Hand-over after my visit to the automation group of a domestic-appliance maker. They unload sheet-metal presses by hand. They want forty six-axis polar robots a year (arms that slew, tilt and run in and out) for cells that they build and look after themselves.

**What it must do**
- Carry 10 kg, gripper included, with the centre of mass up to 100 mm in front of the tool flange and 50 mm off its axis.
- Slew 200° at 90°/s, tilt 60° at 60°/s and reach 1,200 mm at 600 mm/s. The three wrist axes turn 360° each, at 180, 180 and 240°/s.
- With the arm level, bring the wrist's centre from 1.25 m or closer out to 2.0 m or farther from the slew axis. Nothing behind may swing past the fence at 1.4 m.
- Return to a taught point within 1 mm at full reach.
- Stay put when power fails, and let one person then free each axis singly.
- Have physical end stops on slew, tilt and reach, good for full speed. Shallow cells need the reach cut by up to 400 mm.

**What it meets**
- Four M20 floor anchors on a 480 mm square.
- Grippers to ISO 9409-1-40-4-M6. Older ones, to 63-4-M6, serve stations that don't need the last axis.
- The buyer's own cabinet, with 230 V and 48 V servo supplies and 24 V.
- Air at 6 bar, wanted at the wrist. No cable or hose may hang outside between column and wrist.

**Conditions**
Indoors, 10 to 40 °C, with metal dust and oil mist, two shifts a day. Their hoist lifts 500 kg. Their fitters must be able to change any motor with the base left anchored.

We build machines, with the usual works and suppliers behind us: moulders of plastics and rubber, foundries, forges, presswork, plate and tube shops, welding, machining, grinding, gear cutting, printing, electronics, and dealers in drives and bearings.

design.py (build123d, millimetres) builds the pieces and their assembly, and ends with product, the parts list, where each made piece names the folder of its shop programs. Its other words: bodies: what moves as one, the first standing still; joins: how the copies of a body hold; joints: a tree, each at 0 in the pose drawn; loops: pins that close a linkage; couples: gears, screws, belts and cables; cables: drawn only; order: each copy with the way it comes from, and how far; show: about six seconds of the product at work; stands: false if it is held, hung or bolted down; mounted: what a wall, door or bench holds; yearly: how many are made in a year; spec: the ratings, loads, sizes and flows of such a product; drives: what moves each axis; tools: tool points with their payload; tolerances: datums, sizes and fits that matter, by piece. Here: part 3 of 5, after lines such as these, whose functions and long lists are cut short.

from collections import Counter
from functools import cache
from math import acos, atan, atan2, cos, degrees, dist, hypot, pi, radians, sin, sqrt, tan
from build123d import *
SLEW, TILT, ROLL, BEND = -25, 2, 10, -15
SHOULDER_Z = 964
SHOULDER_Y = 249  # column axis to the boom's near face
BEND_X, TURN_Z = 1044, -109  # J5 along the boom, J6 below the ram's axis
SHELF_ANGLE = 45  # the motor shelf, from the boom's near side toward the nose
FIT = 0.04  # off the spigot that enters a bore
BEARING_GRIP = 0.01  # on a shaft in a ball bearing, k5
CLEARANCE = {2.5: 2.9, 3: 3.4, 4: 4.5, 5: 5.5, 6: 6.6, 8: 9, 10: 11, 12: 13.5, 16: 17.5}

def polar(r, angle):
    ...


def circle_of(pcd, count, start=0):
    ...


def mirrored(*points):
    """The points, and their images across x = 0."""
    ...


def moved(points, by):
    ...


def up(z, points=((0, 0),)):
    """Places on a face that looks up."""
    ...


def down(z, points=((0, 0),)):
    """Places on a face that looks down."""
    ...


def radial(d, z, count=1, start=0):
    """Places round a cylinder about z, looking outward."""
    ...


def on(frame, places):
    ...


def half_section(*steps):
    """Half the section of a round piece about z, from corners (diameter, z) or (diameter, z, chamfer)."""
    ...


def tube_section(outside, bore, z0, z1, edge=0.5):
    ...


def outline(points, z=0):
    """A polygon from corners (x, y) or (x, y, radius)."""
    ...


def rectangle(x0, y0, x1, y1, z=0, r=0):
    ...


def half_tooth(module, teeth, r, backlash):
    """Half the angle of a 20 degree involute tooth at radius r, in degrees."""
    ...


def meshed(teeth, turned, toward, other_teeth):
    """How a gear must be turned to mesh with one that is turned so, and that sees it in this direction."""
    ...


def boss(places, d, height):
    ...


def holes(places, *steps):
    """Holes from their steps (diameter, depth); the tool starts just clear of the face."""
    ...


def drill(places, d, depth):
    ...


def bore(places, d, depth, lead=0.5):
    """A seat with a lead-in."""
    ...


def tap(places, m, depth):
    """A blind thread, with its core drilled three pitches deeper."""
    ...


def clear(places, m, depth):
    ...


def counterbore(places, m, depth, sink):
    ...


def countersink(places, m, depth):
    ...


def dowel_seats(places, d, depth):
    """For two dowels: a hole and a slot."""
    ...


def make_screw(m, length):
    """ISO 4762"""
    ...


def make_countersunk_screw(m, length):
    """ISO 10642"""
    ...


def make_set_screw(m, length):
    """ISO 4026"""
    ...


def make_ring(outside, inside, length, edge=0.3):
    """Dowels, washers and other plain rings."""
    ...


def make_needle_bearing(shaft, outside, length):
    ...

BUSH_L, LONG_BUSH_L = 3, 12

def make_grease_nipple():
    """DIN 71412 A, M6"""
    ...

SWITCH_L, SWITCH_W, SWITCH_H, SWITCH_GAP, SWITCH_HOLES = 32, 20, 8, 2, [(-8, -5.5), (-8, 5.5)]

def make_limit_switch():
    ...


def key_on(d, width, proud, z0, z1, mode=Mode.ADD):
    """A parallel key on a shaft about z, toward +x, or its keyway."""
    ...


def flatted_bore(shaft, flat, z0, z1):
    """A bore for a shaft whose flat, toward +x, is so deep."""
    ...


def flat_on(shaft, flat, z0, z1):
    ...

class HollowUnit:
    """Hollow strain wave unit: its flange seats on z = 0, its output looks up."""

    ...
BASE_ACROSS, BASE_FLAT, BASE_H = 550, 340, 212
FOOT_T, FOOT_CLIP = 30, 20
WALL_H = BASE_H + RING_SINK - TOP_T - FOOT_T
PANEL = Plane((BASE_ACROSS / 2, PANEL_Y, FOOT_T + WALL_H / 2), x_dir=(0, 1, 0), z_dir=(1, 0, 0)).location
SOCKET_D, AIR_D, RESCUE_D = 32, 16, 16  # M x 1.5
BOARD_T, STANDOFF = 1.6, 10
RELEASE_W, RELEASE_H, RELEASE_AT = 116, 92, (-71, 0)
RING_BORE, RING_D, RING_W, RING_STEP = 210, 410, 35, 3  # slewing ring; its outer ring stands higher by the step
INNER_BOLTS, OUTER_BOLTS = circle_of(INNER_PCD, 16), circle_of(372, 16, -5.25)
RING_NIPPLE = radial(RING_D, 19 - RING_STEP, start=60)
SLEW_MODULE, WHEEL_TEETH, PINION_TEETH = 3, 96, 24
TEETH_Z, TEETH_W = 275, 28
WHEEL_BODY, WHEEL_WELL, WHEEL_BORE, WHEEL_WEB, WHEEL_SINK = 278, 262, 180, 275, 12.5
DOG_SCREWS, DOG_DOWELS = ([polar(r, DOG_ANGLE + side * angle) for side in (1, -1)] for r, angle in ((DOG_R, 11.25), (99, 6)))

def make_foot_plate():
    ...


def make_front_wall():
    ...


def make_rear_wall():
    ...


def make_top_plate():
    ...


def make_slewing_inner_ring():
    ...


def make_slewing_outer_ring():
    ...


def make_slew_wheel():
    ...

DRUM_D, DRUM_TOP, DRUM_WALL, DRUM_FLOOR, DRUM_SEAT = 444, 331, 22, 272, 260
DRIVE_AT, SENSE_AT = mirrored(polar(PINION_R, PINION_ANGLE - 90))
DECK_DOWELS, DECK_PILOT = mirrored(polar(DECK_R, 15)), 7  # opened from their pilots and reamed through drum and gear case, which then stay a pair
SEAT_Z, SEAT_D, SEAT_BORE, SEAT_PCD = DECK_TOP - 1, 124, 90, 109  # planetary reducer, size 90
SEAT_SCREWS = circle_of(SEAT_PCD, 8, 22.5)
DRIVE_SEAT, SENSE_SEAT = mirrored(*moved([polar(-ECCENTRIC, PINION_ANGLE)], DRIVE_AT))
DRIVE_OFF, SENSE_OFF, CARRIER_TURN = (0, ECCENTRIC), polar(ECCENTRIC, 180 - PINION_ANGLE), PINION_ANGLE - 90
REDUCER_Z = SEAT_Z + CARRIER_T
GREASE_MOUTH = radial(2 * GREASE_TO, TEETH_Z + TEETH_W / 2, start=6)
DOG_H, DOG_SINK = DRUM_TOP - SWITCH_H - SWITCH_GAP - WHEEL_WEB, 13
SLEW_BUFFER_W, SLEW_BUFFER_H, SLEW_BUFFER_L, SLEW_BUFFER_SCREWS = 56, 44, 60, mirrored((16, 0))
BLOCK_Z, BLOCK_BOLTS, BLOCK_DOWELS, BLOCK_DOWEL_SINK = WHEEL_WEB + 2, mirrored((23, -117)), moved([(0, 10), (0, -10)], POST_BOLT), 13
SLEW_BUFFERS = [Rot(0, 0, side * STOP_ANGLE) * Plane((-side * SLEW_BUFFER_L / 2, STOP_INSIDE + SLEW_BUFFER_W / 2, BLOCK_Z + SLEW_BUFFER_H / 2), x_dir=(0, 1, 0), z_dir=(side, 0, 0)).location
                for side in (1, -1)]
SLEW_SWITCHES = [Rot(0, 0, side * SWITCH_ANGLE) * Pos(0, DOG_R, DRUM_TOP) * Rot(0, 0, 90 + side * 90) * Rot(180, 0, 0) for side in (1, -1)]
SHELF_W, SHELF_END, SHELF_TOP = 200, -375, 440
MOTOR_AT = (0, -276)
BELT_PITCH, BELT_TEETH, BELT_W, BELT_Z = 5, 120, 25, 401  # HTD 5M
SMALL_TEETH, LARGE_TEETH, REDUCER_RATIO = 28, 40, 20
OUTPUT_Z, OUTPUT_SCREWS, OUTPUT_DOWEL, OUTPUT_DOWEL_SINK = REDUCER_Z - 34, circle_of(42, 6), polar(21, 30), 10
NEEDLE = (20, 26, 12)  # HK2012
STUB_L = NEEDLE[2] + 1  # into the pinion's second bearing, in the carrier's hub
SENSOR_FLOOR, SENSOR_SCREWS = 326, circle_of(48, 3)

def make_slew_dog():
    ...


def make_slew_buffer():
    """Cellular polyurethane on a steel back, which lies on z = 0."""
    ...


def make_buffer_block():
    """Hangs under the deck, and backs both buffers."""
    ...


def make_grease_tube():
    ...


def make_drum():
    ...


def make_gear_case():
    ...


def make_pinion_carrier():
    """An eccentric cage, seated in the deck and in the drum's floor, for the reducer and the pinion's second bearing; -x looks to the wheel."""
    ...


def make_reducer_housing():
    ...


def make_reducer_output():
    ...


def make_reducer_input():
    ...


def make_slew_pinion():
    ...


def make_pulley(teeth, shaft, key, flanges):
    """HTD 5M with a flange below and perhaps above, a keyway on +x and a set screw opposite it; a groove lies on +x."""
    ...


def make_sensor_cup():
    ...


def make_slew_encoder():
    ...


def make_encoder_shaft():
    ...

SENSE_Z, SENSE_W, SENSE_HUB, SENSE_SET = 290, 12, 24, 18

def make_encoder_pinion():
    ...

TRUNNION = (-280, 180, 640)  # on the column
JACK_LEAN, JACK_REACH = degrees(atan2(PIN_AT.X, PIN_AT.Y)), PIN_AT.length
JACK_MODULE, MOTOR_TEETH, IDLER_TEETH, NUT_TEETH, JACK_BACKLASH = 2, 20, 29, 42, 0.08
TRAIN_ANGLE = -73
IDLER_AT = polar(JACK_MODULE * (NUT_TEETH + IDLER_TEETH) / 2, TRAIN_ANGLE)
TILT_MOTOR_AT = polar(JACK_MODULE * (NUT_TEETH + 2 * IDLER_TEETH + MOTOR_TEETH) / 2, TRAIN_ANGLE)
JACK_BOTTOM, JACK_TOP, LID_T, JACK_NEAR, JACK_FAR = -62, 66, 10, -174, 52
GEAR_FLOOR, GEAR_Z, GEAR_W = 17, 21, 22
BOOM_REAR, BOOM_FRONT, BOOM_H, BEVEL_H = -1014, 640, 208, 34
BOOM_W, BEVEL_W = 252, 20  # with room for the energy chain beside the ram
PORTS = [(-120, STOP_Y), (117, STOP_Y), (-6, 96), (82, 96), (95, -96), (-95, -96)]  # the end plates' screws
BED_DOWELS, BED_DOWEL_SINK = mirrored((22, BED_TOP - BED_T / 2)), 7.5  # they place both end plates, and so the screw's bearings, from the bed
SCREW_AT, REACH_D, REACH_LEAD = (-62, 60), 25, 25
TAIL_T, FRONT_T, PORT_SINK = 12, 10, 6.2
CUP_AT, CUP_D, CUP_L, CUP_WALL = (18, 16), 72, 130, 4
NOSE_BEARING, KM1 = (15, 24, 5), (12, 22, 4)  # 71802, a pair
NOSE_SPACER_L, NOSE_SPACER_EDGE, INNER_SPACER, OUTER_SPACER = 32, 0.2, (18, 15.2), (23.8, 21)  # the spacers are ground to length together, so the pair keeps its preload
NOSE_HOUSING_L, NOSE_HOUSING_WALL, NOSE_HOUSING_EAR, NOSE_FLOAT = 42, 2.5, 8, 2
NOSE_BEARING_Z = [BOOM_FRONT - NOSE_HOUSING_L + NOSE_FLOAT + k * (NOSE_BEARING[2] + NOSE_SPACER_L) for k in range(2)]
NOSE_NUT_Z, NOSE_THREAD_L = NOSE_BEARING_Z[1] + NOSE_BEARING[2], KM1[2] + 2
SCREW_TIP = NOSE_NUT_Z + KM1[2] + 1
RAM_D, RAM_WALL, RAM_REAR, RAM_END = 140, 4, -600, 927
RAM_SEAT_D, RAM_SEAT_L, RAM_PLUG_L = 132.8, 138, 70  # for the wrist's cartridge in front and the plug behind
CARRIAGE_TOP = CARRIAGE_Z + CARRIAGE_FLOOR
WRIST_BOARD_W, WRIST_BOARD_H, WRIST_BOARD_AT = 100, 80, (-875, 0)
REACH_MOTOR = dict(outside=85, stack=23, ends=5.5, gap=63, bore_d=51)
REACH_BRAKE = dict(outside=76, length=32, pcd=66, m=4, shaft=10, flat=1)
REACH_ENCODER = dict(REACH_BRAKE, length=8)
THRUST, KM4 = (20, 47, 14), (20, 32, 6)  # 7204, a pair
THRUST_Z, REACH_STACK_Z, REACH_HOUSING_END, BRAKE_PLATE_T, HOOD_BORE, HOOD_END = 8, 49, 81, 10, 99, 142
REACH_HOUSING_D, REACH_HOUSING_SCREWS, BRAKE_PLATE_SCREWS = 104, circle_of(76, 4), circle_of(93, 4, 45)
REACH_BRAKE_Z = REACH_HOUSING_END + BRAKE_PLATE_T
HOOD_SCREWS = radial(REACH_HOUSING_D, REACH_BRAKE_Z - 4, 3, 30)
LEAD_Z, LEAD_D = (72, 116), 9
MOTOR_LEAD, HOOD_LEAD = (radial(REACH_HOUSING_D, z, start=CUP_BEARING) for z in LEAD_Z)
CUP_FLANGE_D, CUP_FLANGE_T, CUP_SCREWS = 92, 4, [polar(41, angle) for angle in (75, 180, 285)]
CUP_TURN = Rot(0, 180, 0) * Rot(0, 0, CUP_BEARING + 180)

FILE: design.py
@cache
def make_tail_plate():
    """z = 0 on the boom's end; the plate lies behind it."""
    w, h = BOOM_W / 2 + 2, BOOM_H / 2 + 2
    with BuildPart() as plate:
        extrude(outline([(-w - 2, -h, 4), (w, -h, 4), (w, h + 6, 4), (-w - 46, h + 6, 4), (-w - 46, 60, 20)], -TAIL_T), TAIL_T)
        drill(up(0, [SCREW_AT]), 40, TAIL_T)
        bore(down(-TAIL_T, [SCREW_AT]), THRUST[1], TAIL_T - THRUST_Z)
        countersink(up(0, moved(REACH_HOUSING_SCREWS, SCREW_AT)), 6, TAIL_T)
        drill(on(Pos(*CUP_AT) * CUP_TURN, up(TAIL_T, CUP_SCREWS)), 4, TAIL_T)
        dowel_seats(up(0, BED_DOWELS), 6, BED_DOWEL_SINK)
        drill(up(0, [CUP_AT]), SOCKET_D, TAIL_T)
        clear(up(0, PORTS), 6, TAIL_T)
    return plate.part


@cache
def make_reach_motor_housing():
    seat = THRUST_Z + 2 * THRUST[2]
    with BuildPart() as housing:
        revolve(half_section((THRUST[1], TAIL_T, 0.5), (REACH_HOUSING_D, TAIL_T, 0.5), (REACH_HOUSING_D, REACH_HOUSING_END, 0.5), (85, REACH_HOUSING_END, 0.5), (85, REACH_STACK_Z),
                             (81, REACH_STACK_Z), (81, seat + 5), (40, seat + 5), (40, seat), (THRUST[1], seat)), Axis.Z)
        tap(down(TAIL_T, REACH_HOUSING_SCREWS), 6, 15)
        tap(up(REACH_HOUSING_END, BRAKE_PLATE_SCREWS), 3, 8)
        drill(MOTOR_LEAD, LEAD_D, 12)
    return housing.part


@cache
def make_reach_screw():
    seat, far, tip = THRUST_Z + 2 * THRUST[2], BOOM_REAR - NOSE_BEARING_Z[0], BOOM_REAR - SCREW_TIP
    journal, neck = NOSE_BEARING[0] + BEARING_GRIP, far + 2 * NOSE_FLOAT
    hub, end = REACH_STACK_Z + REACH_MOTOR["stack"] + 2, REACH_BRAKE_Z + REACH_BRAKE["length"] + REACH_ENCODER["length"]
    with BuildPart() as screw:
        revolve(half_section((0, tip), (KM1[0], tip, 0.5), (KM1[0], tip + NOSE_THREAD_L), (journal, tip + NOSE_THREAD_L, 0.5), (journal, far), (INNER_SPACER[0], far), (INNER_SPACER[0], neck),
                             (REACH_D, neck, 1), (REACH_D, THRUST_Z), (20, THRUST_Z), (20, seat + 9, 0.8), (16 - FIT, seat + 9),
                             (16 - FIT, hub, 0.5), (10, hub), (10, end, 0.5), (0, end)), Axis.Z)
        key_on(16, 5, 1.6, seat + 11, hub - 2)
        flat_on(10, 1, hub + 8, end)
    return screw.part


@cache
def make_rotor_hub():
    z0, z1 = THRUST_Z + 2 * THRUST[2] + 9, REACH_STACK_Z + REACH_MOTOR["stack"] + 2
    with BuildPart() as hub:
        revolve(half_section((16, z0, 0.5), (55, z0, 0.5), (55, REACH_STACK_Z), (51 - FIT, REACH_STACK_Z), (51 - FIT, z1, 0.5), (16, z1, 0.5)), Axis.Z)
        key_on(16, 5, 2.3, z0, z1, Mode.SUBTRACT)
    return hub.part


@cache
def make_reach_brake_plate():
    z = REACH_HOUSING_END
    with BuildPart() as plate:
        revolve(half_section((14, z - 1.5), (85 - FIT, z - 1.5, 0.5), (85 - FIT, z), (REACH_HOUSING_D, z), (REACH_HOUSING_D, z + 2), (HOOD_BORE - FIT, z + 2), (HOOD_BORE - FIT, REACH_BRAKE_Z, 0.5), (14, REACH_BRAKE_Z)), Axis.Z)
        clear(up(REACH_BRAKE_Z, BRAKE_PLATE_SCREWS), 3, BRAKE_PLATE_T)
        drill(up(REACH_BRAKE_Z, circle_of(REACH_BRAKE["pcd"], 3)), 4, BRAKE_PLATE_T + 2)
        tap(radial(HOOD_BORE - FIT, REACH_BRAKE_Z - 4, 3, 30), 3, 7)
    return plate.part


@cache
def make_reach_hood():
    z = REACH_HOUSING_END + 2
    with BuildPart() as hood:
        revolve(half_section((HOOD_BORE, z, 0.5), (REACH_HOUSING_D, z, 0.5), (REACH_HOUSING_D, HOOD_END, 4), (0, HOOD_END), (0, HOOD_END - 4), (HOOD_BORE, HOOD_END - 4)), Axis.Z)
        clear(HOOD_SCREWS, 3, 5)
        drill(HOOD_LEAD, LEAD_D, 6)
    return hood.part


def plug_cup_section():
    inside, end = CUP_D - 2 * CUP_WALL, TAIL_T + CUP_L
    return half_section((inside, TAIL_T, 0.5), (CUP_FLANGE_D, TAIL_T, 0.5), (CUP_FLANGE_D, TAIL_T + CUP_FLANGE_T, 0.5), (CUP_D, TAIL_T + CUP_FLANGE_T), (CUP_D, end, 4), (0, end), (0, end - 5), (inside, end - 5))


def cup_slot():
    return Plane.YZ.offset(CUP_D / 2 - 2 * CUP_WALL) * rectangle(-LEAD_D / 2, 0, LEAD_D / 2, LEAD_Z[1] + LEAD_D, r=4.4)


@cache
def make_plug_cup():
    """+x looks to the motor."""
    with BuildPart() as cup:
        revolve(plug_cup_section(), Axis.Z)
        split(bisect_by=Plane.YZ.offset(CUP_D / 2 + 1), keep=Keep.BOTTOM)
        extrude(cup_slot(), CUP_D, mode=Mode.SUBTRACT)
        clear(up(TAIL_T + CUP_FLANGE_T, CUP_SCREWS), 4, CUP_FLANGE_T)
    return cup.part


# ---------------------------------------------------------------- J4: z along the ram from the shoulder
ROLL_UNIT = HollowUnit(flange=95, thick=8, pcd=84, body=74, depth=25.5, face=19, end=-31.5, bore=21, shaft=26, output=62, output_pcd=46, count=8, m=4, input=34, input_pcd=27.5)
ROLL_MOTOR = dict(outside=70, stack=18, ends=5, gap=51, bore_d=40)
ROLL_BRAKE = dict(outside=100, length=22, pcd=88, m=4, shaft=40 - FIT, flat=1)
ROLL_ENCODER = dict(ROLL_BRAKE, length=10)
ROLL_BEARING = (40, 52, 7)
ROLL_SEAT, ROLL_STACK_END, ROLL_REAR, ROLL_PLATE_T = 821, 781, 753, 10
ROLL_BRAKE_Z = ROLL_REAR - ROLL_PLATE_T
ROLL_SHAFT_END = ROLL_BRAKE_Z - ROLL_BRAKE["length"] - ROLL_ENCODER["length"]
ROLL_PLATE_SCREWS, ROLL_LEAD, ROLL_LEAD_D = circle_of(88, 3, 60), radial(102, ROLL_REAR + 7, start=90), 11
CARTRIDGE_SCREWS = radial(RAM_D, ROLL_SEAT - 13, 6)
COLLAR_D, COLLAR_REAR, COLLAR_FRONT, COLLAR_SLEEVE, SPIGOT_D, SPIGOT_L = 142, 930, 966, 100, 124, 16
COLLAR_FLOOR = ROLL_SEAT + ROLL_UNIT.face + 8
HEAD_SCREWS = radial(COLLAR_D, COLLAR_FRONT - SPIGOT_L / 2, 6, 30)
ROLL_TUBE_D, BEND_TUBE_D, TUBE_WALL, TUBE_EDGE = 19, 17, 1, 0.5
ROLL_TUBE_END = ROLL_SHAFT_END - 24  # the liner runs through the whole motor shaft, and out through the guard behind it
ROLL_GUARD_T, ROLL_GUARD_LEAD = 5, (-43, 0)


@cache
def make_roll_housing():
    inside, mouth, unit = RAM_SEAT_D - 0.1, COLLAR_REAR - 0.5, ROLL_SEAT - ROLL_UNIT.depth - 1
    with BuildPart() as housing:
        revolve(half_section((70, ROLL_REAR, 0.5), (102, ROLL_REAR, 0.5), (102, unit), (inside, unit, 2), (inside, RAM_END), (RAM_D, RAM_END), (RAM_D, mouth, 0.5), (120, mouth, 1), (120, mouth - 12.5),
                             (116, mouth - 12.5), (116, ROLL_SEAT), (ROLL_UNIT.body, ROLL_SEAT, 0.5), (ROLL_UNIT.body, unit), (66.5, unit), (66.5, ROLL_STACK_END), (70, ROLL_STACK_END)), Axis.Z)
        tap(up(ROLL_SEAT, ROLL_UNIT.flange_screws), 3, 9)
        tap(down(ROLL_REAR, ROLL_PLATE_SCREWS), 5, 12)
        tap(radial(inside, CARTRIDGE_SCREWS[0].position.Z, 6), 5, 10)
        drill(ROLL_LEAD, ROLL_LEAD_D, 18)
    return housing.part


@cache
def make_roll_shaft():
    face = ROLL_SEAT + ROLL_UNIT.end
    with BuildPart() as shaft:
        revolve(half_section((34, ROLL_SHAFT_END, 0.5), (40 - FIT, ROLL_SHAFT_END, 0.5), (40 - FIT, ROLL_STACK_END), (44, ROLL_STACK_END), (44, face + 2, 0.5), (ROLL_UNIT.input, face + 2, 0.5),
                             (ROLL_UNIT.input, face), (ROLL_UNIT.bore, face), (ROLL_UNIT.bore, face - 4), (34, face - 4)), Axis.Z)
        clear(up(face, ROLL_UNIT.input_screws), 3, 4)
        flat_on(ROLL_BRAKE["shaft"], ROLL_BRAKE["flat"], ROLL_SHAFT_END, ROLL_BRAKE_Z)
    return shaft.part


@cache
def make_roll_brake_plate():
    with BuildPart() as plate:
        revolve(half_section((47, ROLL_BRAKE_Z), (102, ROLL_BRAKE_Z, 0.5), (102, ROLL_REAR), (70 - FIT, ROLL_REAR), (70 - FIT, ROLL_REAR + 2, 0.5), (ROLL_BEARING[1], ROLL_REAR + 2, 0.5),
                             (ROLL_BEARING[1], ROLL_REAR - 5), (47, ROLL_REAR - 5)), Axis.Z)
        counterbore(down(ROLL_BRAKE_Z, ROLL_PLATE_SCREWS), 5, ROLL_PLATE_T, 5.5)
        drill(down(ROLL_BRAKE_Z, circle_of(ROLL_BRAKE["pcd"], 3)), 4, ROLL_PLATE_T)
    return plate.part


@cache
def make_collar():
    face = ROLL_SEAT + ROLL_UNIT.face
    with BuildPart() as collar:
        revolve(half_section((ROLL_TUBE_D, face, 0.5), (ROLL_UNIT.output, face), (ROLL_UNIT.output, face - 2, 0.5), (COLLAR_SLEEVE, face - 2, 2), (COLLAR_SLEEVE, COLLAR_REAR), (COLLAR_D, COLLAR_REAR, 0.5),
                             (COLLAR_D, COLLAR_FRONT, 1), (SPIGOT_D, COLLAR_FRONT, 0.5), (SPIGOT_D, COLLAR_FRONT - SPIGOT_L - 1), (92, COLLAR_FRONT - SPIGOT_L - 1), (92, COLLAR_FLOOR),
                             (ROLL_TUBE_D, COLLAR_FLOOR)), Axis.Z)
        clear(up(COLLAR_FLOOR, ROLL_UNIT.output_screws), 4, 8)
        countersink(HEAD_SCREWS, 5, 10)
    return collar.part


def cable_tube(d, length, edge=0):
    """Lines a hollow shaft, and is bonded into the output."""
    revolve(half_section((d, -length), (d, 0), (d - 2 * TUBE_WALL, 0, edge), (d - 2 * TUBE_WALL, -length, edge)), Axis.Z)


@cache
def make_roll_cable_tube():
    with BuildPart() as tube:
        cable_tube(ROLL_TUBE_D, COLLAR_FLOOR - ROLL_TUBE_END, TUBE_EDGE)
    return tube.part


@cache
def make_roll_guard():
    """Lies with z = 0 on the encoder, shuts in the shaft's end, and steadies the liner."""
    rim, hub, inside = ROLL_ENCODER["outside"], ROLL_TUBE_D + 7, ROLL_TUBE_D + 0.4
    with BuildPart() as guard:
        revolve(half_section((82, 0), (rim, 0), (rim, ROLL_GUARD_T, 1), (hub, ROLL_GUARD_T), (hub, 14, 1), (inside, 14, 0.5), (inside, 2, 0.5), (82, 2)), Axis.Z)
        countersink(up(ROLL_GUARD_T, circle_of(ROLL_ENCODER["pcd"], 3)), 4, ROLL_GUARD_T)
        drill(up(ROLL_GUARD_T, [ROLL_GUARD_LEAD]), 7, ROLL_GUARD_T)
    return guard.part


# ---------------------------------------------------------------- head and J5: origin where J4 and J5 meet, x along the ram, z up
BEND_UNIT = HollowUnit(flange=84, thick=7, pcd=74, body=64, depth=28.5, face=20, end=-35.5, bore=19, shaft=24, output=54, output_pcd=40, count=12, m=3, input=32, input_pcd=25.5)
BEND_MOTOR = dict(flange=40, thick=5, across=40, flat=14, length=128, spigot=30, pcd=46, m=4, shaft=8)
NECK_D, NECK_REAR, NECK_FRONT = 132, COLLAR_FRONT - BEND_X, -56
HEAD_W, HEAD_NOSE, HEAD_TOP, HEAD_CHIN, HEAD_LOW, HEAD_BOTTOM = 110, 54, 70, -21, -25, -60
HEAD_BLEND = 6.5  # between the neck and the round under the head
SLANT = degrees(atan2(HEAD_TOP - HEAD_CHIN, HEAD_NOSE - NECK_FRONT))
LID = Pos((HEAD_NOSE + NECK_FRONT) / 2, 0, (HEAD_TOP + HEAD_CHIN) / 2) * Rot(0, SLANT, 0)
HEAD_LID_L, HEAD_LID_T, HEAD_LID_SCREWS = 144, 6, [(x, y) for x in (-58, -2, 54) for y in (-47, 47)]
BEND_SEAT = -44
BEVEL_MODULE, BEVEL_WHEEL, BEVEL_PINION, BEVEL_FACE, BEVEL_APEX = 1.5, 32, 24, 7, 15
BEND_MOTOR_FACE, PINION_BACK = -46, 39
BACKWARD = Pos(0, 0, BEVEL_APEX) * Rot(0, -90, 0)  # z from the bevels' apex toward their motor
HEAD_LEADS, HEAD_FLOOR = mirrored((26, 38)), BEND_SEAT + BEND_UNIT.depth + 1
HEAD_ROOM_Y = 40
HEAD_ROOM = rectangle(-PINION_BACK - 1, -HEAD_ROOM_Y, 34, HEAD_ROOM_Y, HEAD_FLOOR, 8.5)
AIR_OUT = Pos(-8, HEAD_W / 2, 14) * Rot(-90, 0, 0)

AIR_ELBOW, ELBOW_H, ELBOW_REACH = Pos(-8, HEAD_ROOM_Y, 14) * Rot(90, 0, 0) * Rot(0, 0, 180 - SLANT), 12, 18.5
GUARD_Z, GUARD_T, GUARD_SCREWS = 3.5, 1.5, [(-32, -31), (-32, 31)]  # shuts the bevels off from leads and hose
SLIP_D, SLIP_L, SLIP_TOP, SLIP_SPINDLE, SLIP_SPINDLE_L = 15, 44, -2.5, 8, 9  # J6's lines cross J5 by a capsule slip ring in the liner
WRIST_RING_D, WRIST_RING_Z, BODY_D, BODY_TOP, BODY_BOTTOM, BODY_BORE = 110, (-72, -61.5), 90, -71, -146, 48
BODY_BAND_D, BODY_BAND_Z = 92, (-119, -72.5)  # the upper part is a step wider
BODY_SCREWS, LOWER_SCREWS = [polar(37, a) for a in (50, 90, 130, 230, 270, 310)], [polar(33, a) for a in (62, 118, 242, 298)]
LOWER_T, LOWER_RIM, POINTER_ANGLE, POINTER_T = 11, 80, 165, 4
LEAD_SLOT = rectangle(-38, -4.5, -10, 4.5, TURN_Z + 13, 4.4)  # for the leads of J6
POINTER_SCREWS = [polar(50.5, POINTER_ANGLE + a) for a in (-7, 7)]


def from_behind(x, points=((0, 0),)):
    """Places on a face of the head that looks along the ram to the rear, at points (y, z)."""
    return [Pos(x, y, z) * Rot(0, -90, 0) for y, z in points]


@cache
def make_head():
    half = HEAD_W / 2
    with BuildPart() as head:
        extrude(Plane.XZ * outline([(NECK_FRONT, HEAD_LOW), (HEAD_NOSE, HEAD_LOW), (HEAD_NOSE, HEAD_CHIN), (NECK_FRONT, HEAD_TOP)]), half, both=True)
        with BuildSketch(Plane.XY.offset(HEAD_BOTTOM)) as keyhole:
            Circle(HEAD_NOSE)
            x = NECK_FRONT + HEAD_BLEND
            y = sqrt((HEAD_NOSE + HEAD_BLEND) ** 2 - x ** 2)
            add(rectangle(NECK_FRONT, -y, x * HEAD_NOSE / (HEAD_NOSE + HEAD_BLEND), y))
            with Locations((x, y), (x, -y)):
                Circle(HEAD_BLEND, mode=Mode.SUBTRACT)
        extrude(amount=HEAD_LOW - HEAD_BOTTOM)
        boss(from_behind(NECK_FRONT), NECK_D, NECK_FRONT - NECK_REAR)
        boss(from_behind(NECK_REAR), SPIGOT_D - 4 * FIT, SPIGOT_L)
        drill(from_behind(NECK_REAR - SPIGOT_L), 100, SPIGOT_L + 16)
        drill(from_behind(NECK_REAR, [(0, BEVEL_APEX)]), 62, BEND_MOTOR_FACE - NECK_REAR)
        bore(from_behind(BEND_MOTOR_FACE, [(0, BEVEL_APEX)]), BEND_MOTOR["spigot"], 8)
        drill(from_behind(BEND_MOTOR_FACE, moved(circle_of(BEND_MOTOR["pcd"], 4, 45), (0, BEVEL_APEX))), 4, 8)
        drill(from_behind(NECK_REAR - SPIGOT_L, HEAD_LEADS), 15, SPIGOT_L + 46)  # for the hose, and for the leads of J6
        extrude(HEAD_ROOM, 100, mode=Mode.SUBTRACT)
        tap(up(HEAD_FLOOR, GUARD_SCREWS), 4, 9)
        drill(down(HEAD_BOTTOM), BEND_UNIT.flange + 2, BEND_SEAT - HEAD_BOTTOM)
        bore(down(BEND_SEAT), BEND_UNIT.body, BEND_UNIT.depth + 2)
        tap(down(BEND_SEAT, BEND_UNIT.flange_screws), 3, 7)
        tap(on(LID, up(0, HEAD_LID_SCREWS)), 4, 7.5)
        drill(on(Plane.YZ.location, radial(SPIGOT_D, NECK_REAR - SPIGOT_L / 2, 6, 30)), 5, 13)
        drill([AIR_OUT], 5, half - HEAD_ROOM_Y)
    return head.part


@cache
def make_head_lid():
    with BuildPart() as lid:
        extrude(rectangle(-HEAD_LID_L / 2, -HEAD_W / 2, HEAD_LID_L / 2, HEAD_W / 2, r=4), HEAD_LID_T)
        countersink(up(HEAD_LID_T, HEAD_LID_SCREWS), 4, HEAD_LID_T)
    return lid.part


@cache
def make_air_outlet():
    with BuildPart() as fitting:
        with BuildSketch():
            RegularPolygon(5, 6, major_radius=False)
        extrude(amount=4)
        revolve(half_section((0, -4), (5, -4, 0.4), (5, 1), (9.8, 1), (9.8, 14.5, 0.5), (8, 14.5), (8, 16.7), (0, 16.7)), Axis.Z)
        holes(up(16.7), (4, 15), (2.5, 15), (2.5, 21))
    return fitting.part


@cache
def make_air_elbow():
    """The hose goes in from +x."""
    across = Pos(0, 0, ELBOW_H) * Rot(0, 90, 0)
    with BuildPart() as elbow:
        with BuildSketch():
            RegularPolygon(4, 6, major_radius=False)
        extrude(amount=4)
        revolve(half_section((0, -4), (5, -4, 0.4), (5, 4), (10.5, 4), (10.5, ELBOW_H + 5.25, 1.5), (0, ELBOW_H + 5.25)), Axis.Z)
        boss([across], 10, ELBOW_REACH)
        drill(down(-4), 2.5, ELBOW_H + 5.5)
        holes(on(across, up(ELBOW_REACH)), (4, 15), (2.4, 15), (2.4, ELBOW_REACH))
    return elbow.part


def bevel_teeth(teeth, mate, back, hub):
    """A straight bevel gear with its apex at the origin and its back at z = back; a tooth lies on +x."""
    cone, radius = atan(teeth / mate), BEVEL_MODULE * teeth / 2
    reach, virtual = radius / sin(cone), teeth / cos(cone)
    slope = lambda out: cone + atan(out / reach)
    steps = [BEVEL_MODULE * k for k in (-1.25, -0.8, -0.4, 0, 0.5, 1)]
    flank = [(tan(slope(out)), half_tooth(BEVEL_MODULE, virtual, BEVEL_MODULE * virtual / 2 + out, 0.12) / cos(cone)) for out in steps]
    tooth = [(r, -a) for r, a in flank] + flank[::-1]
    section = lambda z: outline([polar(r * z, a + 360 * k / teeth) for k in range(teeth) for r, a in tooth], z)
    point = lambda along, out: (2 * (along * sin(cone) + out * cos(cone)), along * cos(cone) - out * sin(cone))
    heel, toe = point(reach, -3), point(reach - BEVEL_FACE, -3)
    loft([section(0.5 * reach * cos(cone)), section(heel[1] + 1)], ruled=True)
    revolve(half_section((0, toe[1]), toe, point(reach - BEVEL_FACE, 2), point(reach, 2), heel, (0, heel[1])), Axis.Z, mode=Mode.INTERSECT)
    boss(up(heel[1] - 1), hub, back - heel[1] + 1)


WHEEL_SEAT = BEVEL_APEX - BEND_SEAT + BEND_UNIT.end


@cache
def make_bevel_wheel():
    with BuildPart() as wheel:
        bevel_teeth(BEVEL_WHEEL, BEVEL_PINION, WHEEL_SEAT + 2, 40)
        drill(up(WHEEL_SEAT + 2), BEND_UNIT.input, 2)
        drill(down(0), 32, WHEEL_SEAT - 3.5)
        drill(up(WHEEL_SEAT), BEND_UNIT.bore, WHEEL_SEAT)
        clear(up(WHEEL_SEAT, BEND_UNIT.input_screws), 3, 4)
    return wheel.part


PINION_SET = PINION_BACK - 5


@cache
def make_bevel_pinion():
    with BuildPart() as pinion:
        bevel_teeth(BEVEL_PINION, BEVEL_WHEEL, PINION_BACK, 22)
        drill(up(PINION_BACK), 8, PINION_BACK)
        key_on(8, 3, 1.4, 0, PINION_BACK, Mode.SUBTRACT)
        drill(radial(22, PINION_SET, start=180), 4, 11)
    return pinion.part


@cache
def make_wrist_ring():
    (low, high), face = WRIST_RING_Z, BEND_SEAT - BEND_UNIT.face
    with BuildPart() as ring:
        revolve(half_section((BEND_TUBE_D, BODY_TOP, 0.5), (BODY_D, BODY_TOP), (BODY_D, low), (WRIST_RING_D, low, 0.5), (WRIST_RING_D, high, 0.5), (BEND_UNIT.output, high, 0.5),
                             (BEND_UNIT.output, face), (BEND_TUBE_D, face, 0.5)), Axis.Z)
        counterbore(down(BODY_TOP, BEND_UNIT.output_screws), 3, 8, 3.2)
        countersink(up(high, BODY_SCREWS), 4, 10)
        tap(down(low, POINTER_SCREWS), 3, 6)
    return ring.part


@cache
def make_bend_cable_tube():
    with BuildPart() as tube:
        cable_tube(BEND_TUBE_D, SLIP_TOP - BODY_TOP)
    return tube.part


@cache
def make_slip_ring_body():
    with BuildPart() as capsule:
        revolve(tube_section(SLIP_D - FIT, 0, -SLIP_L, 0), Axis.Z)
        drill(up(0), SLIP_SPINDLE + 0.2, SLIP_L - 6)
    return capsule.part


@cache
def make_slip_ring_rotor():
    with BuildPart() as spindle:
        revolve(tube_section(SLIP_SPINDLE, 0, 6.2 - SLIP_L, SLIP_SPINDLE_L), Axis.Z)
        flat_on(SLIP_SPINDLE, 1, 2, SLIP_SPINDLE_L)
    return spindle.part


def pinion_hood(wall, end, mode):
    """Round above the pinion's axis and straight below it, so that it drops over the pinion."""
    side = [(15.25 + wall, 16.5 - wall), (20.25 + wall, 22 - wall / 2), (20.25 + wall, end)]
    plan = Pos(0, 0, BEVEL_APEX) * Rot(0, 0, 90)
    revolve(plan * outline([(0, side[0][1]), *side, (0, end)]), Axis((0, 0, BEVEL_APEX), (1, 0, 0)), mode=mode)
    extrude(plan * outline(mirrored(*side)), -BEVEL_APEX, mode=mode)


@cache
def make_gear_guard():
    """A deck over the bevel wheel and a hood over the pinion; it holds the slip ring's spindle by its flat."""
    rear, (x, y) = PINION_BACK + 0.5, GUARD_SCREWS[1]
    with BuildPart() as guard:
        pinion_hood(GUARD_T, rear, Mode.ADD)
        split(bisect_by=Plane.XY.offset(GUARD_Z), keep=Keep.TOP)
        extrude(outline([(-rear, 1 - HEAD_ROOM_Y, 8), (16, 1 - HEAD_ROOM_Y, 3), (16, 21, 3), (x + 5, 21), (x + 5, y + 5, 5), (-rear, y + 5, 5)], GUARD_Z), GUARD_T)
        pinion_hood(0, rear + 1, Mode.SUBTRACT)
        boss(up(HEAD_FLOOR, GUARD_SCREWS), 9, GUARD_Z - HEAD_FLOOR)
        clear(up(GUARD_Z + GUARD_T, GUARD_SCREWS), 4, GUARD_Z + GUARD_T - HEAD_FLOOR)
        flatted_bore(SLIP_SPINDLE + 0.4, 1, GUARD_Z, GUARD_Z + GUARD_T)
    return guard.part


@cache
def make_zero_pointer():
    with BuildPart() as pointer:
        extrude(outline([(*polar(r, POINTER_ANGLE + a), 1.5) for r, a in ((47.6, -13), (56, -12), (69, -3), (69, 3), (56, 12), (47.6, 13))]), POINTER_T)
        clear(up(POINTER_T, POINTER_SCREWS), 3, POINTER_T)
    return pointer.part


def wrist_body_section():
    d, (low, high) = BODY_D - FIT, BODY_BAND_Z
    return half_section((d, BODY_BOTTOM, 0.5), (d, low), (BODY_BAND_D, low), (BODY_BAND_D, high), (d, high), (d, BODY_TOP, 0.5), (BODY_BORE, BODY_TOP, 0.5), (BODY_BORE, BODY_BOTTOM, 0.5))


@cache
def make_wrist_body():
    with BuildPart() as body:
        revolve(wrist_body_section(), Axis.Z)
        r = BODY_BAND_D / 2
        mouth = on(ACROSS_BODY, up(r))
        drill(mouth, TURN_BOSS_D + 0.2, r - TURN_BOSS_Z + 0.5)
        drill(mouth, TURN_D, r - TURN_REAR)
        drill(mouth, 36, r + 37)
        counterbore(on(ACROSS_BODY, down(-BODY_D / 2, TURN_HOLDS)), 4, BODY_D / 2 + TURN_REAR, 8.5)
        extrude(LEAD_SLOT, BODY_TOP - TURN_Z, mode=Mode.SUBTRACT)
        tap(up(BODY_TOP, BODY_SCREWS), 4, 8)
        tap(down(BODY_BOTTOM, LOWER_SCREWS), 4, 8)
    return body.part


def tool_face(face, pcd, recess, depth):
    """ISO 9409-1: four M6, a dowel hole and a centring recess."""
    bore([face], recess, 4)
    drill(on(face, up(0, circle_of(pcd, 4, 45))), 6, depth)
    drill(on(face, up(0, [(pcd / 2, 0)])), 6, depth)


@cache
def make_lower_flange():
    with BuildPart() as flange:
        revolve(half_section((0, -LOWER_T), (LOWER_RIM, -LOWER_T, 1), (LOWER_RIM, 0, 0.5), (BODY_BORE - FIT, 0), (BODY_BORE - FIT, 2, 0.5), (0, 2)), Axis.Z)
        tool_face(down(-LOWER_T)[0], 63, 40, LOWER_T)
        counterbore(down(-LOWER_T, LOWER_SCREWS), 4, LOWER_T, 5.5)
    return flange.part


# ---------------------------------------------------------------- J6 cartridge: z outward from J5, x down
ACROSS_BODY = Pos(0, 0, TURN_Z) * Rot(0, 90, 0)
TURN_MOTOR = dict(outside=50, stack=8, ends=4, gap=35, bore_d=26)
TURN_BRAKE = dict(outside=34, length=10, pcd=27, m=3, shaft=6, flat=0.5)
TURN_ENCODER = dict(TURN_BRAKE, length=4)
TURN_BEARING, SHAFT_BEARING = (30, 55, 10), (6, 13, 5)  # crossed rollers; 686
TURN_D, TURN_BOSS_D, TURN_BOSS_Z, TURN_REAR, TURN_FACE = 64, 68, 30, -22, 65
TURN_PLATE_Z, TURN_STACK_END, TURN_WALL, TURN_JOINT, TURN_BEARING_Z = -16, -1, 10, 16.5, 41
SPLINE_Z, SPLINE_W, SPLINE_D, CUP_FACE = 14.5, 6, 50, 39  # strain wave cup set 14
SPLINE_SCREWS, FLEX_SCREWS, RETAINER_SCREWS = circle_of(44, 6, 15), circle_of(17, 6), circle_of(61.5, 6)
TURN_TIES, TURN_HOLDS = circle_of(57, 3, 0), circle_of(48, 4, 45)
RETAINER_Z, RETAINER_T = TURN_BEARING_Z + TURN_BEARING[2], 6
GENERATOR_SET = radial(14.6, SPLINE_Z - 2, start=45)
TURN_LEAD, TURN_LEAD_D = (-21, 0), 6  # the motor's lead leaves by the rear plate, and goes ahead of the cartridge into the body


@cache
def make_turn_housing():
    seat = SPLINE_Z + SPLINE_W
    with BuildPart() as housing:
        revolve(half_section((SPLINE_D, TURN_JOINT, 0.3), (TURN_D - FIT, TURN_JOINT, 0.5), (TURN_D - FIT, TURN_BOSS_Z), (TURN_BOSS_D, TURN_BOSS_Z, 0.3), (TURN_BOSS_D, RETAINER_Z, 0.3),
                             (TURN_BEARING[1], RETAINER_Z, 0.3), (TURN_BEARING[1], TURN_BEARING_Z), (47, TURN_BEARING_Z), (47, CUP_FACE - 1), (38, CUP_FACE - 1), (38, seat), (SPLINE_D, seat)), Axis.Z)
        tap(down(seat, SPLINE_SCREWS), 3, 7.5)
        tap(down(TURN_JOINT, TURN_TIES), 3, 11)
        tap(up(RETAINER_Z, RETAINER_SCREWS), 3, 8.5)
    return housing.part


@cache
def make_turn_motor_housing():
    wall = TURN_WALL - SHAFT_BEARING[2] - 1
    with BuildPart() as housing:
        revolve(half_section((50, TURN_PLATE_Z, 0.3), (TURN_D - FIT, TURN_PLATE_Z, 0.5), (TURN_D - FIT, TURN_JOINT, 0.5), (SPLINE_D, TURN_JOINT, 0.3), (SPLINE_D, TURN_WALL), (11, TURN_WALL),
                             (11, TURN_WALL - 1), (SHAFT_BEARING[1], TURN_WALL - 1), (SHAFT_BEARING[1], wall, 0.3), (47, wall), (47, TURN_STACK_END), (50, TURN_STACK_END)), Axis.Z)
        clear(up(TURN_JOINT, TURN_TIES), 3, TURN_JOINT - TURN_PLATE_Z)
        drill(radial(TURN_D, SPLINE_Z - 2, start=45), 4, 8)  # for the key to the wave generator's set screw
    return housing.part


@cache
def make_turn_brake_plate():
    with BuildPart() as plate:
        revolve(half_section((11, TURN_REAR), (TURN_D - FIT, TURN_REAR, 0.5), (TURN_D - FIT, TURN_PLATE_Z), (50 - FIT, TURN_PLATE_Z), (50 - FIT, TURN_PLATE_Z + 1, 0.3),
                             (SHAFT_BEARING[1], TURN_PLATE_Z + 1, 0.3), (SHAFT_BEARING[1], TURN_REAR + 2), (11, TURN_REAR + 2)), Axis.Z)
        clear(down(TURN_REAR, TURN_TIES), 3, 7)
        drill(down(TURN_REAR, TURN_TIES), 8, 3)
        drill(down(TURN_REAR, circle_of(TURN_BRAKE["pcd"], 3)), 3, 7)
        drill(down(TURN_REAR, TURN_HOLDS), 4, 7)
        drill(down(TURN_REAR, [TURN_LEAD]), TURN_LEAD_D, 7)
    return plate.part


@cache
def make_turn_shaft():
    end, stack = TURN_REAR - TURN_BRAKE["length"] - TURN_ENCODER["length"], TURN_STACK_END - TURN_MOTOR["stack"]
    front, rear, tip = TURN_WALL - SHAFT_BEARING[2] - 1, TURN_PLATE_Z + 1, SPLINE_Z + SPLINE_W - 0.5
    with BuildPart() as shaft:
        revolve(half_section((0, end), (6, end, 0.3), (6, rear), (8, rear), (8, stack), (26 - FIT, stack, 0.3), (26 - FIT, TURN_STACK_END), (28, TURN_STACK_END), (28, TURN_STACK_END + 1.5), (8, TURN_STACK_END + 1.5),
                             (8, front), (6, front), (6, tip, 0.3), (0, tip)), Axis.Z)
        flat_on(6, TURN_BRAKE["flat"], end, TURN_REAR)
    return shaft.part


@cache
def make_circular_spline():
    with BuildPart() as ring:
        revolve(tube_section(SPLINE_D, 35.6, 0, SPLINE_W, 0.3), Axis.Z)
        clear(up(SPLINE_W, SPLINE_SCREWS), 3, SPLINE_W)
    return ring.part


@cache
def make_flexspline():
    face = CUP_FACE - SPLINE_Z
    with BuildPart() as cup:
        revolve(half_section((34.2, 0), (35.3, 0), (35.3, face - 2), (32, face - 0.3), (23, face - 0.3), (23, face), (11, face), (11, face - 3), (23, face - 3), (23, face - 0.8), (31.6, face - 0.8), (34.2, face - 2.2)), Axis.Z)
        clear(up(face, FLEX_SCREWS), 4, 3)
    return cup.part


@cache
def make_wave_generator():
    with BuildPart() as plug:
        revolve(half_section((6, -4), (14.6, -4), (14.6, 0.3), (33.9, 0.3), (33.9, SPLINE_W), (6, SPLINE_W)), Axis.Z)
        drill(on(Pos(0, 0, -SPLINE_Z), GENERATOR_SET), 3, 7)
    return plug.part


@cache
def make_clamp_washer():
    with BuildPart() as washer:
        with BuildSketch(Plane.XY.offset(CUP_FACE)):
            Circle(16.5)
            Circle(7, mode=Mode.SUBTRACT)
            for at in FLEX_SCREWS[:3]:
                SlotCenterPoint((0, 0), at, CLEARANCE[4], mode=Mode.SUBTRACT)
        extrude(amount=TURN_BEARING_Z - CUP_FACE)
    return washer.part


@cache
def make_retainer():
    with BuildPart() as ring:
        revolve(tube_section(TURN_BOSS_D, 47, RETAINER_Z, RETAINER_Z + RETAINER_T), Axis.Z)
        clear(up(RETAINER_Z + RETAINER_T, RETAINER_SCREWS), 3, RETAINER_T)
        drill(up(RETAINER_Z + RETAINER_T, RETAINER_SCREWS), 8, 3)
    return ring.part


@cache
def make_tool_flange():
    back, end = RETAINER_Z + RETAINER_T + 0.5, TURN_BEARING_Z + 0.05  # the washer nips the bearing's inner ring first
    with BuildPart() as flange:
        revolve(half_section((0, CUP_FACE - 2.5), (11 - FIT, CUP_FACE - 2.5, 0.3), (11 - FIT, end), (30, end, 0.3), (30, RETAINER_Z), (33, RETAINER_Z), (33, back),
                             (50, back), (50, TURN_FACE, 0.5), (0, TURN_FACE)), Axis.Z)
        tool_face(Pos(0, 0, TURN_FACE), 40, 25, TURN_FACE - back)  # ISO 9409-1-40-4-M6
        tap(down(end, FLEX_SCREWS), 4, 8.5)
    return flange.part


TURRET = Rot(0, 0, SLEW)
SHELF = TURRET * Rot(0, 0, SHELF_ANGLE)
SHOULDER = TURRET * Pos(0, SHOULDER_Y, SHOULDER_Z) * Plane.XZ.location
CRADLE = SHOULDER * Rot(0, 0, TILT)
JACK = TURRET * Pos(*TRUNNION) * Rot(0, JACK_LEAN, 0)
EYE = JACK * Pos(0, 0, JACK_REACH)
BOOM = TURRET * Pos(0, SHOULDER_Y + BOOM_W / 2, SHOULDER_Z) * Rot(0, -TILT, 0)
ALONG = BOOM * Plane.YZ.location
TAIL = ALONG * Pos(*SCREW_AT, BOOM_REAR) * Rot(0, 180, 0)
CUP = ALONG * Pos(*CUP_AT, BOOM_REAR) * CUP_TURN
ROLLED = ALONG * Rot(0, 0, -ROLL)
WRIST_HEAD = BOOM * Rot(-ROLL, 0, 0) * Pos(BEND_X, 0, 0)
WRIST = WRIST_HEAD * Rot(0, 0, BEND)
TURN = WRIST * ACROSS_BODY
FLIP = Rot(180, 0, 0)


def slew_pinion_at(at):
    """A pinion's place in mesh with the fixed wheel."""
    toward = degrees(atan2(at[1], at[0]))
    return SHELF * Pos(*at) * Rot(0, 0, meshed(WHEEL_TEETH, -SLEW - SHELF_ANGLE, toward, PINION_TEETH))


DRIVE_PINION, SENSE_PINION = slew_pinion_at(DRIVE_AT), slew_pinion_at(SENSE_AT)
BELT_TURN = Rot(0, 0, degrees(atan2(DRIVE_AT[1] - MOTOR_AT[1], DRIVE_AT[0] - MOTOR_AT[0])))
SMALL_PULLEY, LARGE_PULLEY = (SHELF * Pos(*at, BELT_Z) * BELT_TURN for at in (MOTOR_AT, DRIVE_AT))
CARRIER, REDUCER = SHELF * Pos(*DRIVE_SEAT) * Rot(0, 0, CARRIER_TURN), SHELF * Pos(*DRIVE_AT, REDUCER_Z)
SENSOR_CUP, SENSOR = (SHELF * Pos(*at, SEAT_Z) for at in (SENSE_SEAT, SENSE_AT))
SLEW_SERVO, TILT_SERVO = SHELF * Pos(*MOTOR_AT, SHELF_TOP), JACK * Pos(*TILT_MOTOR_AT, JACK_TOP + LID_T) * Rot(0, 0, -90)
IDLER_TURN = meshed(NUT_TEETH, 0, TRAIN_ANGLE, IDLER_TEETH)
IDLER = JACK * Pos(*IDLER_AT, GEAR_FLOOR + 1) * Rot(0, 0, IDLER_TURN)
MOTOR_GEAR = JACK * Pos(*TILT_MOTOR_AT, GEAR_Z) * Rot(0, 0, meshed(IDLER_TEETH, IDLER_TURN, TRAIN_ANGLE, MOTOR_TEETH))
BEND_SERVO, BEVEL = WRIST_HEAD * BACKWARD * Pos(0, 0, -BEND_MOTOR_FACE), WRIST_HEAD * BACKWARD * Rot(0, 0, 180)
CROWN = WRIST_HEAD * Pos(0, 0, BEVEL_APEX) * FLIP * Rot(0, 0, 180 / BEVEL_WHEEL)
RELEASE_BOARD = PANEL * Pos(*RELEASE_AT, -STANDOFF - BOARD_T)
WRIST_BOARD = BOOM * Pos(*WRIST_BOARD_AT, CARRIAGE_TOP + STANDOFF)
X, Y, Z = Vector(1, 0, 0), Vector(0, 1, 0), Vector(0, 0, 1)


def sunk_in(frame, mouths):
    """Where a bush sits in its hole."""
    return [frame * mouth * Pos(0, 0, -BUSH_L - 0.3) for mouth in mouths]


def point(frame, *at):
    return [round(v, 3) for v in (frame * Pos(*at)).position]


def heading(frame, way=Z):
    return [round(v, 6) for v in (frame * Pos(way)).position - frame.position]


# ---------------------------------------------------------------- order of assembly
COUNT, BODIES, FASTENERS, GROUPS = Counter(), {"base": []}, {}, []


class Bench:
    """What is put together in one place, and then goes as one onto another bench, from this way of this frame, or by a list of moves."""

    def __init__(self, name, onto=None, frame=Pos(), way=Z, travel=0):
        how = {"path": [heading(frame, move) for move in way]} if isinstance(way, list) else {"from": heading(frame, way), "travel": travel}
        self.name, self.onto, self.arrival, self.steps = name, onto, {"put": ["@" + name], **how}, []

    def step(self, step):
        if self.onto and not self.steps:
            self.onto.step(self.arrival)
            GROUPS.insert(0, {"group": self.name, "steps": self.steps})
        self.steps.append(step)

    def put(self, name, piece, body, places, way=Z, travel=None, **how):
        """Copies of a piece; each comes from this way of its own. With way=None it comes with the piece before."""
        places, last = places if isinstance(places, list) else [places], None
        for place in places:
            COUNT[name] += 1
            copy = f"{name}-{COUNT[name]}"
            BODIES.setdefault(body, []).append(copy)
            if isinstance(way, list):
                self.step({"put": [copy], "path": [heading(place, move) for move in way]})
            elif way is None or heading(place, way) == last:
                self.steps[-1]["put"].append(copy)
            else:
                last = heading(place, way)
                self.step({"put": [copy], **(how or {"from": last, "travel": travel})})
        return [place * piece for place in places]

    def fasten(self, kind, standard, make, m, length, body, frame, places, travel):
        FASTENERS[f"{kind} M{m}x{length}"] = {"bought": f"{standard} M{m}x{length}"}
        return self.put(f"{kind} M{m}x{length}", make(m, length), body, on(frame, places), Z, travel or length + 5)

    def screws(self, m, length, body, frame, places, travel=None):
        return self.fasten("Screw", "ISO4762", make_screw, m, length, body, frame, places, travel)

    def sunk(self, m, length, body, frame, places, travel=None):
        return self.fasten("Countersunk screw", "ISO10642", make_countersunk_screw, m, length, body, frame, places, travel)

    def set_screws(self, m, length, body, frame, places, travel=None):
        return self.fasten("Set screw", "ISO4026", make_set_screw, m, length, body, frame, places, travel)

    def dowels(self, d, length, body, places, way=Z, travel=None):
        FASTENERS[f"Dowel {d}x{length}"] = {"bought": f"ISO2338 {d}x{length}"}
        return self.put(f"Dowel {d}x{length}", make_ring(d, 0, length, d / 20), body, places, way, travel or length + 5)


robot = Bench("robot")
panel = Bench("connector panel", robot, PANEL, Z, 60)
gearing = Bench("gear case", robot, SHELF, Z, 120)
buffers = Bench("slew buffers", gearing, SHELF, -Z, 30)
reducer = Bench("slew reducer", gearing, SHELF, Z, 180)
sensor = Bench("slew encoder", gearing, SHELF, Z, 160)
column = Bench("column", robot, TURRET, Z, 60)
servo = Bench("slew motor", robot, SHELF, Z, 140)
bracket = Bench("jack bracket", robot, TURRET, -X, 60)
cradle = Bench("cradle", robot, CRADLE, -Z, 140)
boom = Bench("boom", robot, CRADLE, -Z, 60)
slide = Bench("slide", boom, BOOM, X, 1700)
carriage = Bench("carriage", slide, BOOM, Z, 60)
ram = Bench("ram", carriage, ALONG, Z, 40)
spindle = Bench("reach screw", slide, ALONG, [-15 * Z, 120 * Y])
tail = Bench("tail", boom, TAIL, Z, 150)
hood = Bench("reach hood", boom, TAIL, Z, 70)
rotor = Bench("reach rotor", boom, TAIL, Z, 110)
front = Bench("front plate", boom, ALONG, Z, 360)
wiper = Bench("wiper", boom, ALONG, Z, 180)
jack = Bench("jack", robot, TURRET, -X, 300)
tail_tube = Bench("tail tube", jack, JACK, -Z, 180)
jack_motor = Bench("tilt motor", jack, JACK, Z, 100)
rod = Bench("rod eye", jack, JACK, Z, 60)
wrist = Bench("wrist", robot, ALONG, Z, 260)
roll_drive = Bench("roll drive", wrist, ALONG, Z, 240)
head = Bench("head", wrist, ALONG, Z, 120)
bend_drive = Bench("bend drive", head, WRIST_HEAD, -Z, 90)
body = Bench("wrist body", head, WRIST_HEAD, -Z, 90)
cartridge = Bench("turn cartridge", head, TURN, Z, 100)
turn_motor = Bench("turn motor", cartridge, TURN, -Z, 40)
turn_rotor = Bench("turn rotor", turn_motor, TURN, -Z, 50)

if __name__ == "__main__":
    assembly = Compound(children=[
        *robot.put("Foot plate", make_foot_plate(), "base", Pos(), Z, 50),  # Foot plate
        *robot.put("Front wall", make_front_wall(), "base", Pos(0, 0, FOOT_T), Z, 50),  # Front wall
        *robot.put("Rear wall", make_rear_wall(), "base", Pos(0, 0, FOOT_T), Z, 200),  # Rear wall
        *robot.put("Top plate", make_top_plate(), "base", Pos(0, 0, FOOT_T + WALL_H), Z, 50),  # Top plate
        *robot.put("Slewing inner ring", make_slewing_inner_ring(), "base", Pos(0, 0, BASE_H), Z, 50),  # Slewing inner ring
        *robot.put("Slewing outer ring", make_slewing_outer_ring(), "turret", SHELF * Pos(0, 0, BASE_H + RING_STEP), None),  # Slewing outer ring
        *robot.put("Grease nipple", make_grease_nipple(), "turret", on(SHELF * Pos(0, 0, BASE_H + RING_STEP), RING_NIPPLE), Z, 15),  # Grease nipple
        *robot.put("Slew wheel", make_slew_wheel(), "base", Pos(), Z, 50),  # Slew wheel
        *robot.screws(12, 70, "base", Pos(), up(WHEEL_WEB - WHEEL_SINK, INNER_BOLTS), 115),  # Screw M12x70
        *robot.dowels(10, 24, "base", up(WHEEL_WEB - 12, DOG_DOWELS), Z, 50),  # Dowel 10x24
        *robot.put("Slew dog", make_slew_dog(), "base", Pos(0, 0, WHEEL_WEB), Z, 50),  # Slew dog
        *robot.screws(12, 50, "base", Pos(), up(WHEEL_WEB + DOG_H - DOG_SINK, DOG_SCREWS), 70),  # Screw M12x50
        *robot.put("Drum", make_drum(), "turret", SHELF, Z, 100),  # Drum
        *robot.screws(10, 30, "turret", SHELF, up(DRUM_SEAT, OUTER_BOLTS), 110),  # Screw M10x30
        *robot.put("Grease tube", make_grease_tube(), "turret", on(SHELF, GREASE_MOUTH), Z, 80),  # Grease tube
        *robot.put("Grease nipple", make_grease_nipple(), "turret", on(SHELF, GREASE_MOUTH), Z, 15),  # Grease nipple
        *robot.dowels(8, 24, "turret", on(SHELF, up(DRUM_TOP - 12, DECK_DOWELS))),  # Dowel 8x24
        *gearing.put("Gear case", make_gear_case(), "turret", SHELF, Z, 50),  # Gear case
        *buffers.put("Buffer block", make_buffer_block(), "turret", SHELF, Z, 50),  # Buffer block
        *buffers.dowels(10, 20, "turret", on(SHELF, up(DRUM_TOP - 12, BLOCK_DOWELS))),  # Dowel 10x20
        *buffers.put("Slew buffer", make_slew_buffer(), "turret", on(SHELF, SLEW_BUFFERS), Z, 30),  # Slew buffer
        *buffers.screws(6, 14, "turret", SHELF, [p for seat in SLEW_BUFFERS for p in on(seat, up(4, SLEW_BUFFER_SCREWS))], 80),  # Screw M6x14
        *gearing.screws(10, 30, "turret", SHELF, up(SEAT_Z, BLOCK_BOLTS), 120),  # Screw M10x30
        *gearing.put("Overtravel switch", make_limit_switch(), "turret", on(SHELF, SLEW_SWITCHES), Z, 20),  # Overtravel switch
        *gearing.screws(3, 10, "turret", SHELF, [p for switch in SLEW_SWITCHES for p in on(switch, up(SWITCH_H - 3, SWITCH_HOLES))], 20),  # Screw M3x10
        *gearing.put("Pinion carrier", make_pinion_carrier(), "turret", CARRIER, Z, 175),  # Pinion carrier
        *gearing.put("Pinion needle bearing", make_needle_bearing(*NEEDLE), "turret", SHELF * Pos(*DRIVE_AT, TEETH_Z - STUB_L), Z, 175),  # Pinion needle bearing
        *reducer.put("Slew reducer housing", make_reducer_housing(), "turret", REDUCER, Z, 50),  # Slew reducer housing
        *reducer.put("Slew reducer output", make_reducer_output(), "slew pinion", DRIVE_PINION * Pos(0, 0, REDUCER_Z), None),  # Slew reducer output
        *reducer.put("Slew reducer input", make_reducer_input(), "slew input", REDUCER * BELT_TURN, None),  # Slew reducer input
        *reducer.dowels(6, 16, "slew pinion", DRIVE_PINION * Pos(*OUTPUT_DOWEL, OUTPUT_Z - 8), -Z),  # Dowel 6x16
        *reducer.put("Slew pinion", make_slew_pinion(), "slew pinion", DRIVE_PINION * Pos(0, 0, TEETH_Z), -Z, 30),  # Slew pinion
        *reducer.screws(6, 40, "slew pinion", DRIVE_PINION, down(TEETH_Z + 10, OUTPUT_SCREWS), 65),  # Screw M6x40
        *reducer.put("Large pulley", make_pulley(LARGE_TEETH, 19, 6, 1), "slew input", LARGE_PULLEY, Z, 40),  # Large pulley
        *reducer.set_screws(5, 16, "slew input", LARGE_PULLEY, radial(19 + 32, BELT_W / 2, start=180), 35),  # Set screw M5x16
        *gearing.screws(5, 25, "turret", REDUCER, up(8, SEAT_SCREWS), 100),  # Screw M5x25
        *sensor.put("Sensor cup", make_sensor_cup(), "turret", SENSOR_CUP, Z, 50),  # Sensor cup

        *sensor.put("Slew encoder", make_slew_encoder(), "turret", SENSOR * Pos(0, 0, SENSOR_FLOOR - SEAT_Z), Z, 70),  # Slew encoder
        *sensor.put("Slew encoder shaft", make_encoder_shaft(), "slew encoder", SENSE_PINION * Pos(0, 0, SENSOR_FLOOR), None),  # Slew encoder shaft
        *sensor.sunk(4, 12, "turret", SENSOR, down(SENSOR_FLOOR - SEAT_Z - 7, SENSOR_SCREWS), 45),  # Countersunk screw M4x12
        *sensor.put("Encoder pinion", make_encoder_pinion(), "slew encoder", SENSE_PINION * Pos(0, 0, SENSE_Z), -Z, 30),  # Encoder pinion
        *sensor.set_screws(4, 8, "slew encoder", SENSE_PINION, radial(8 + 16, SENSE_Z + SENSE_SET), 50),  # Set screw M4x8
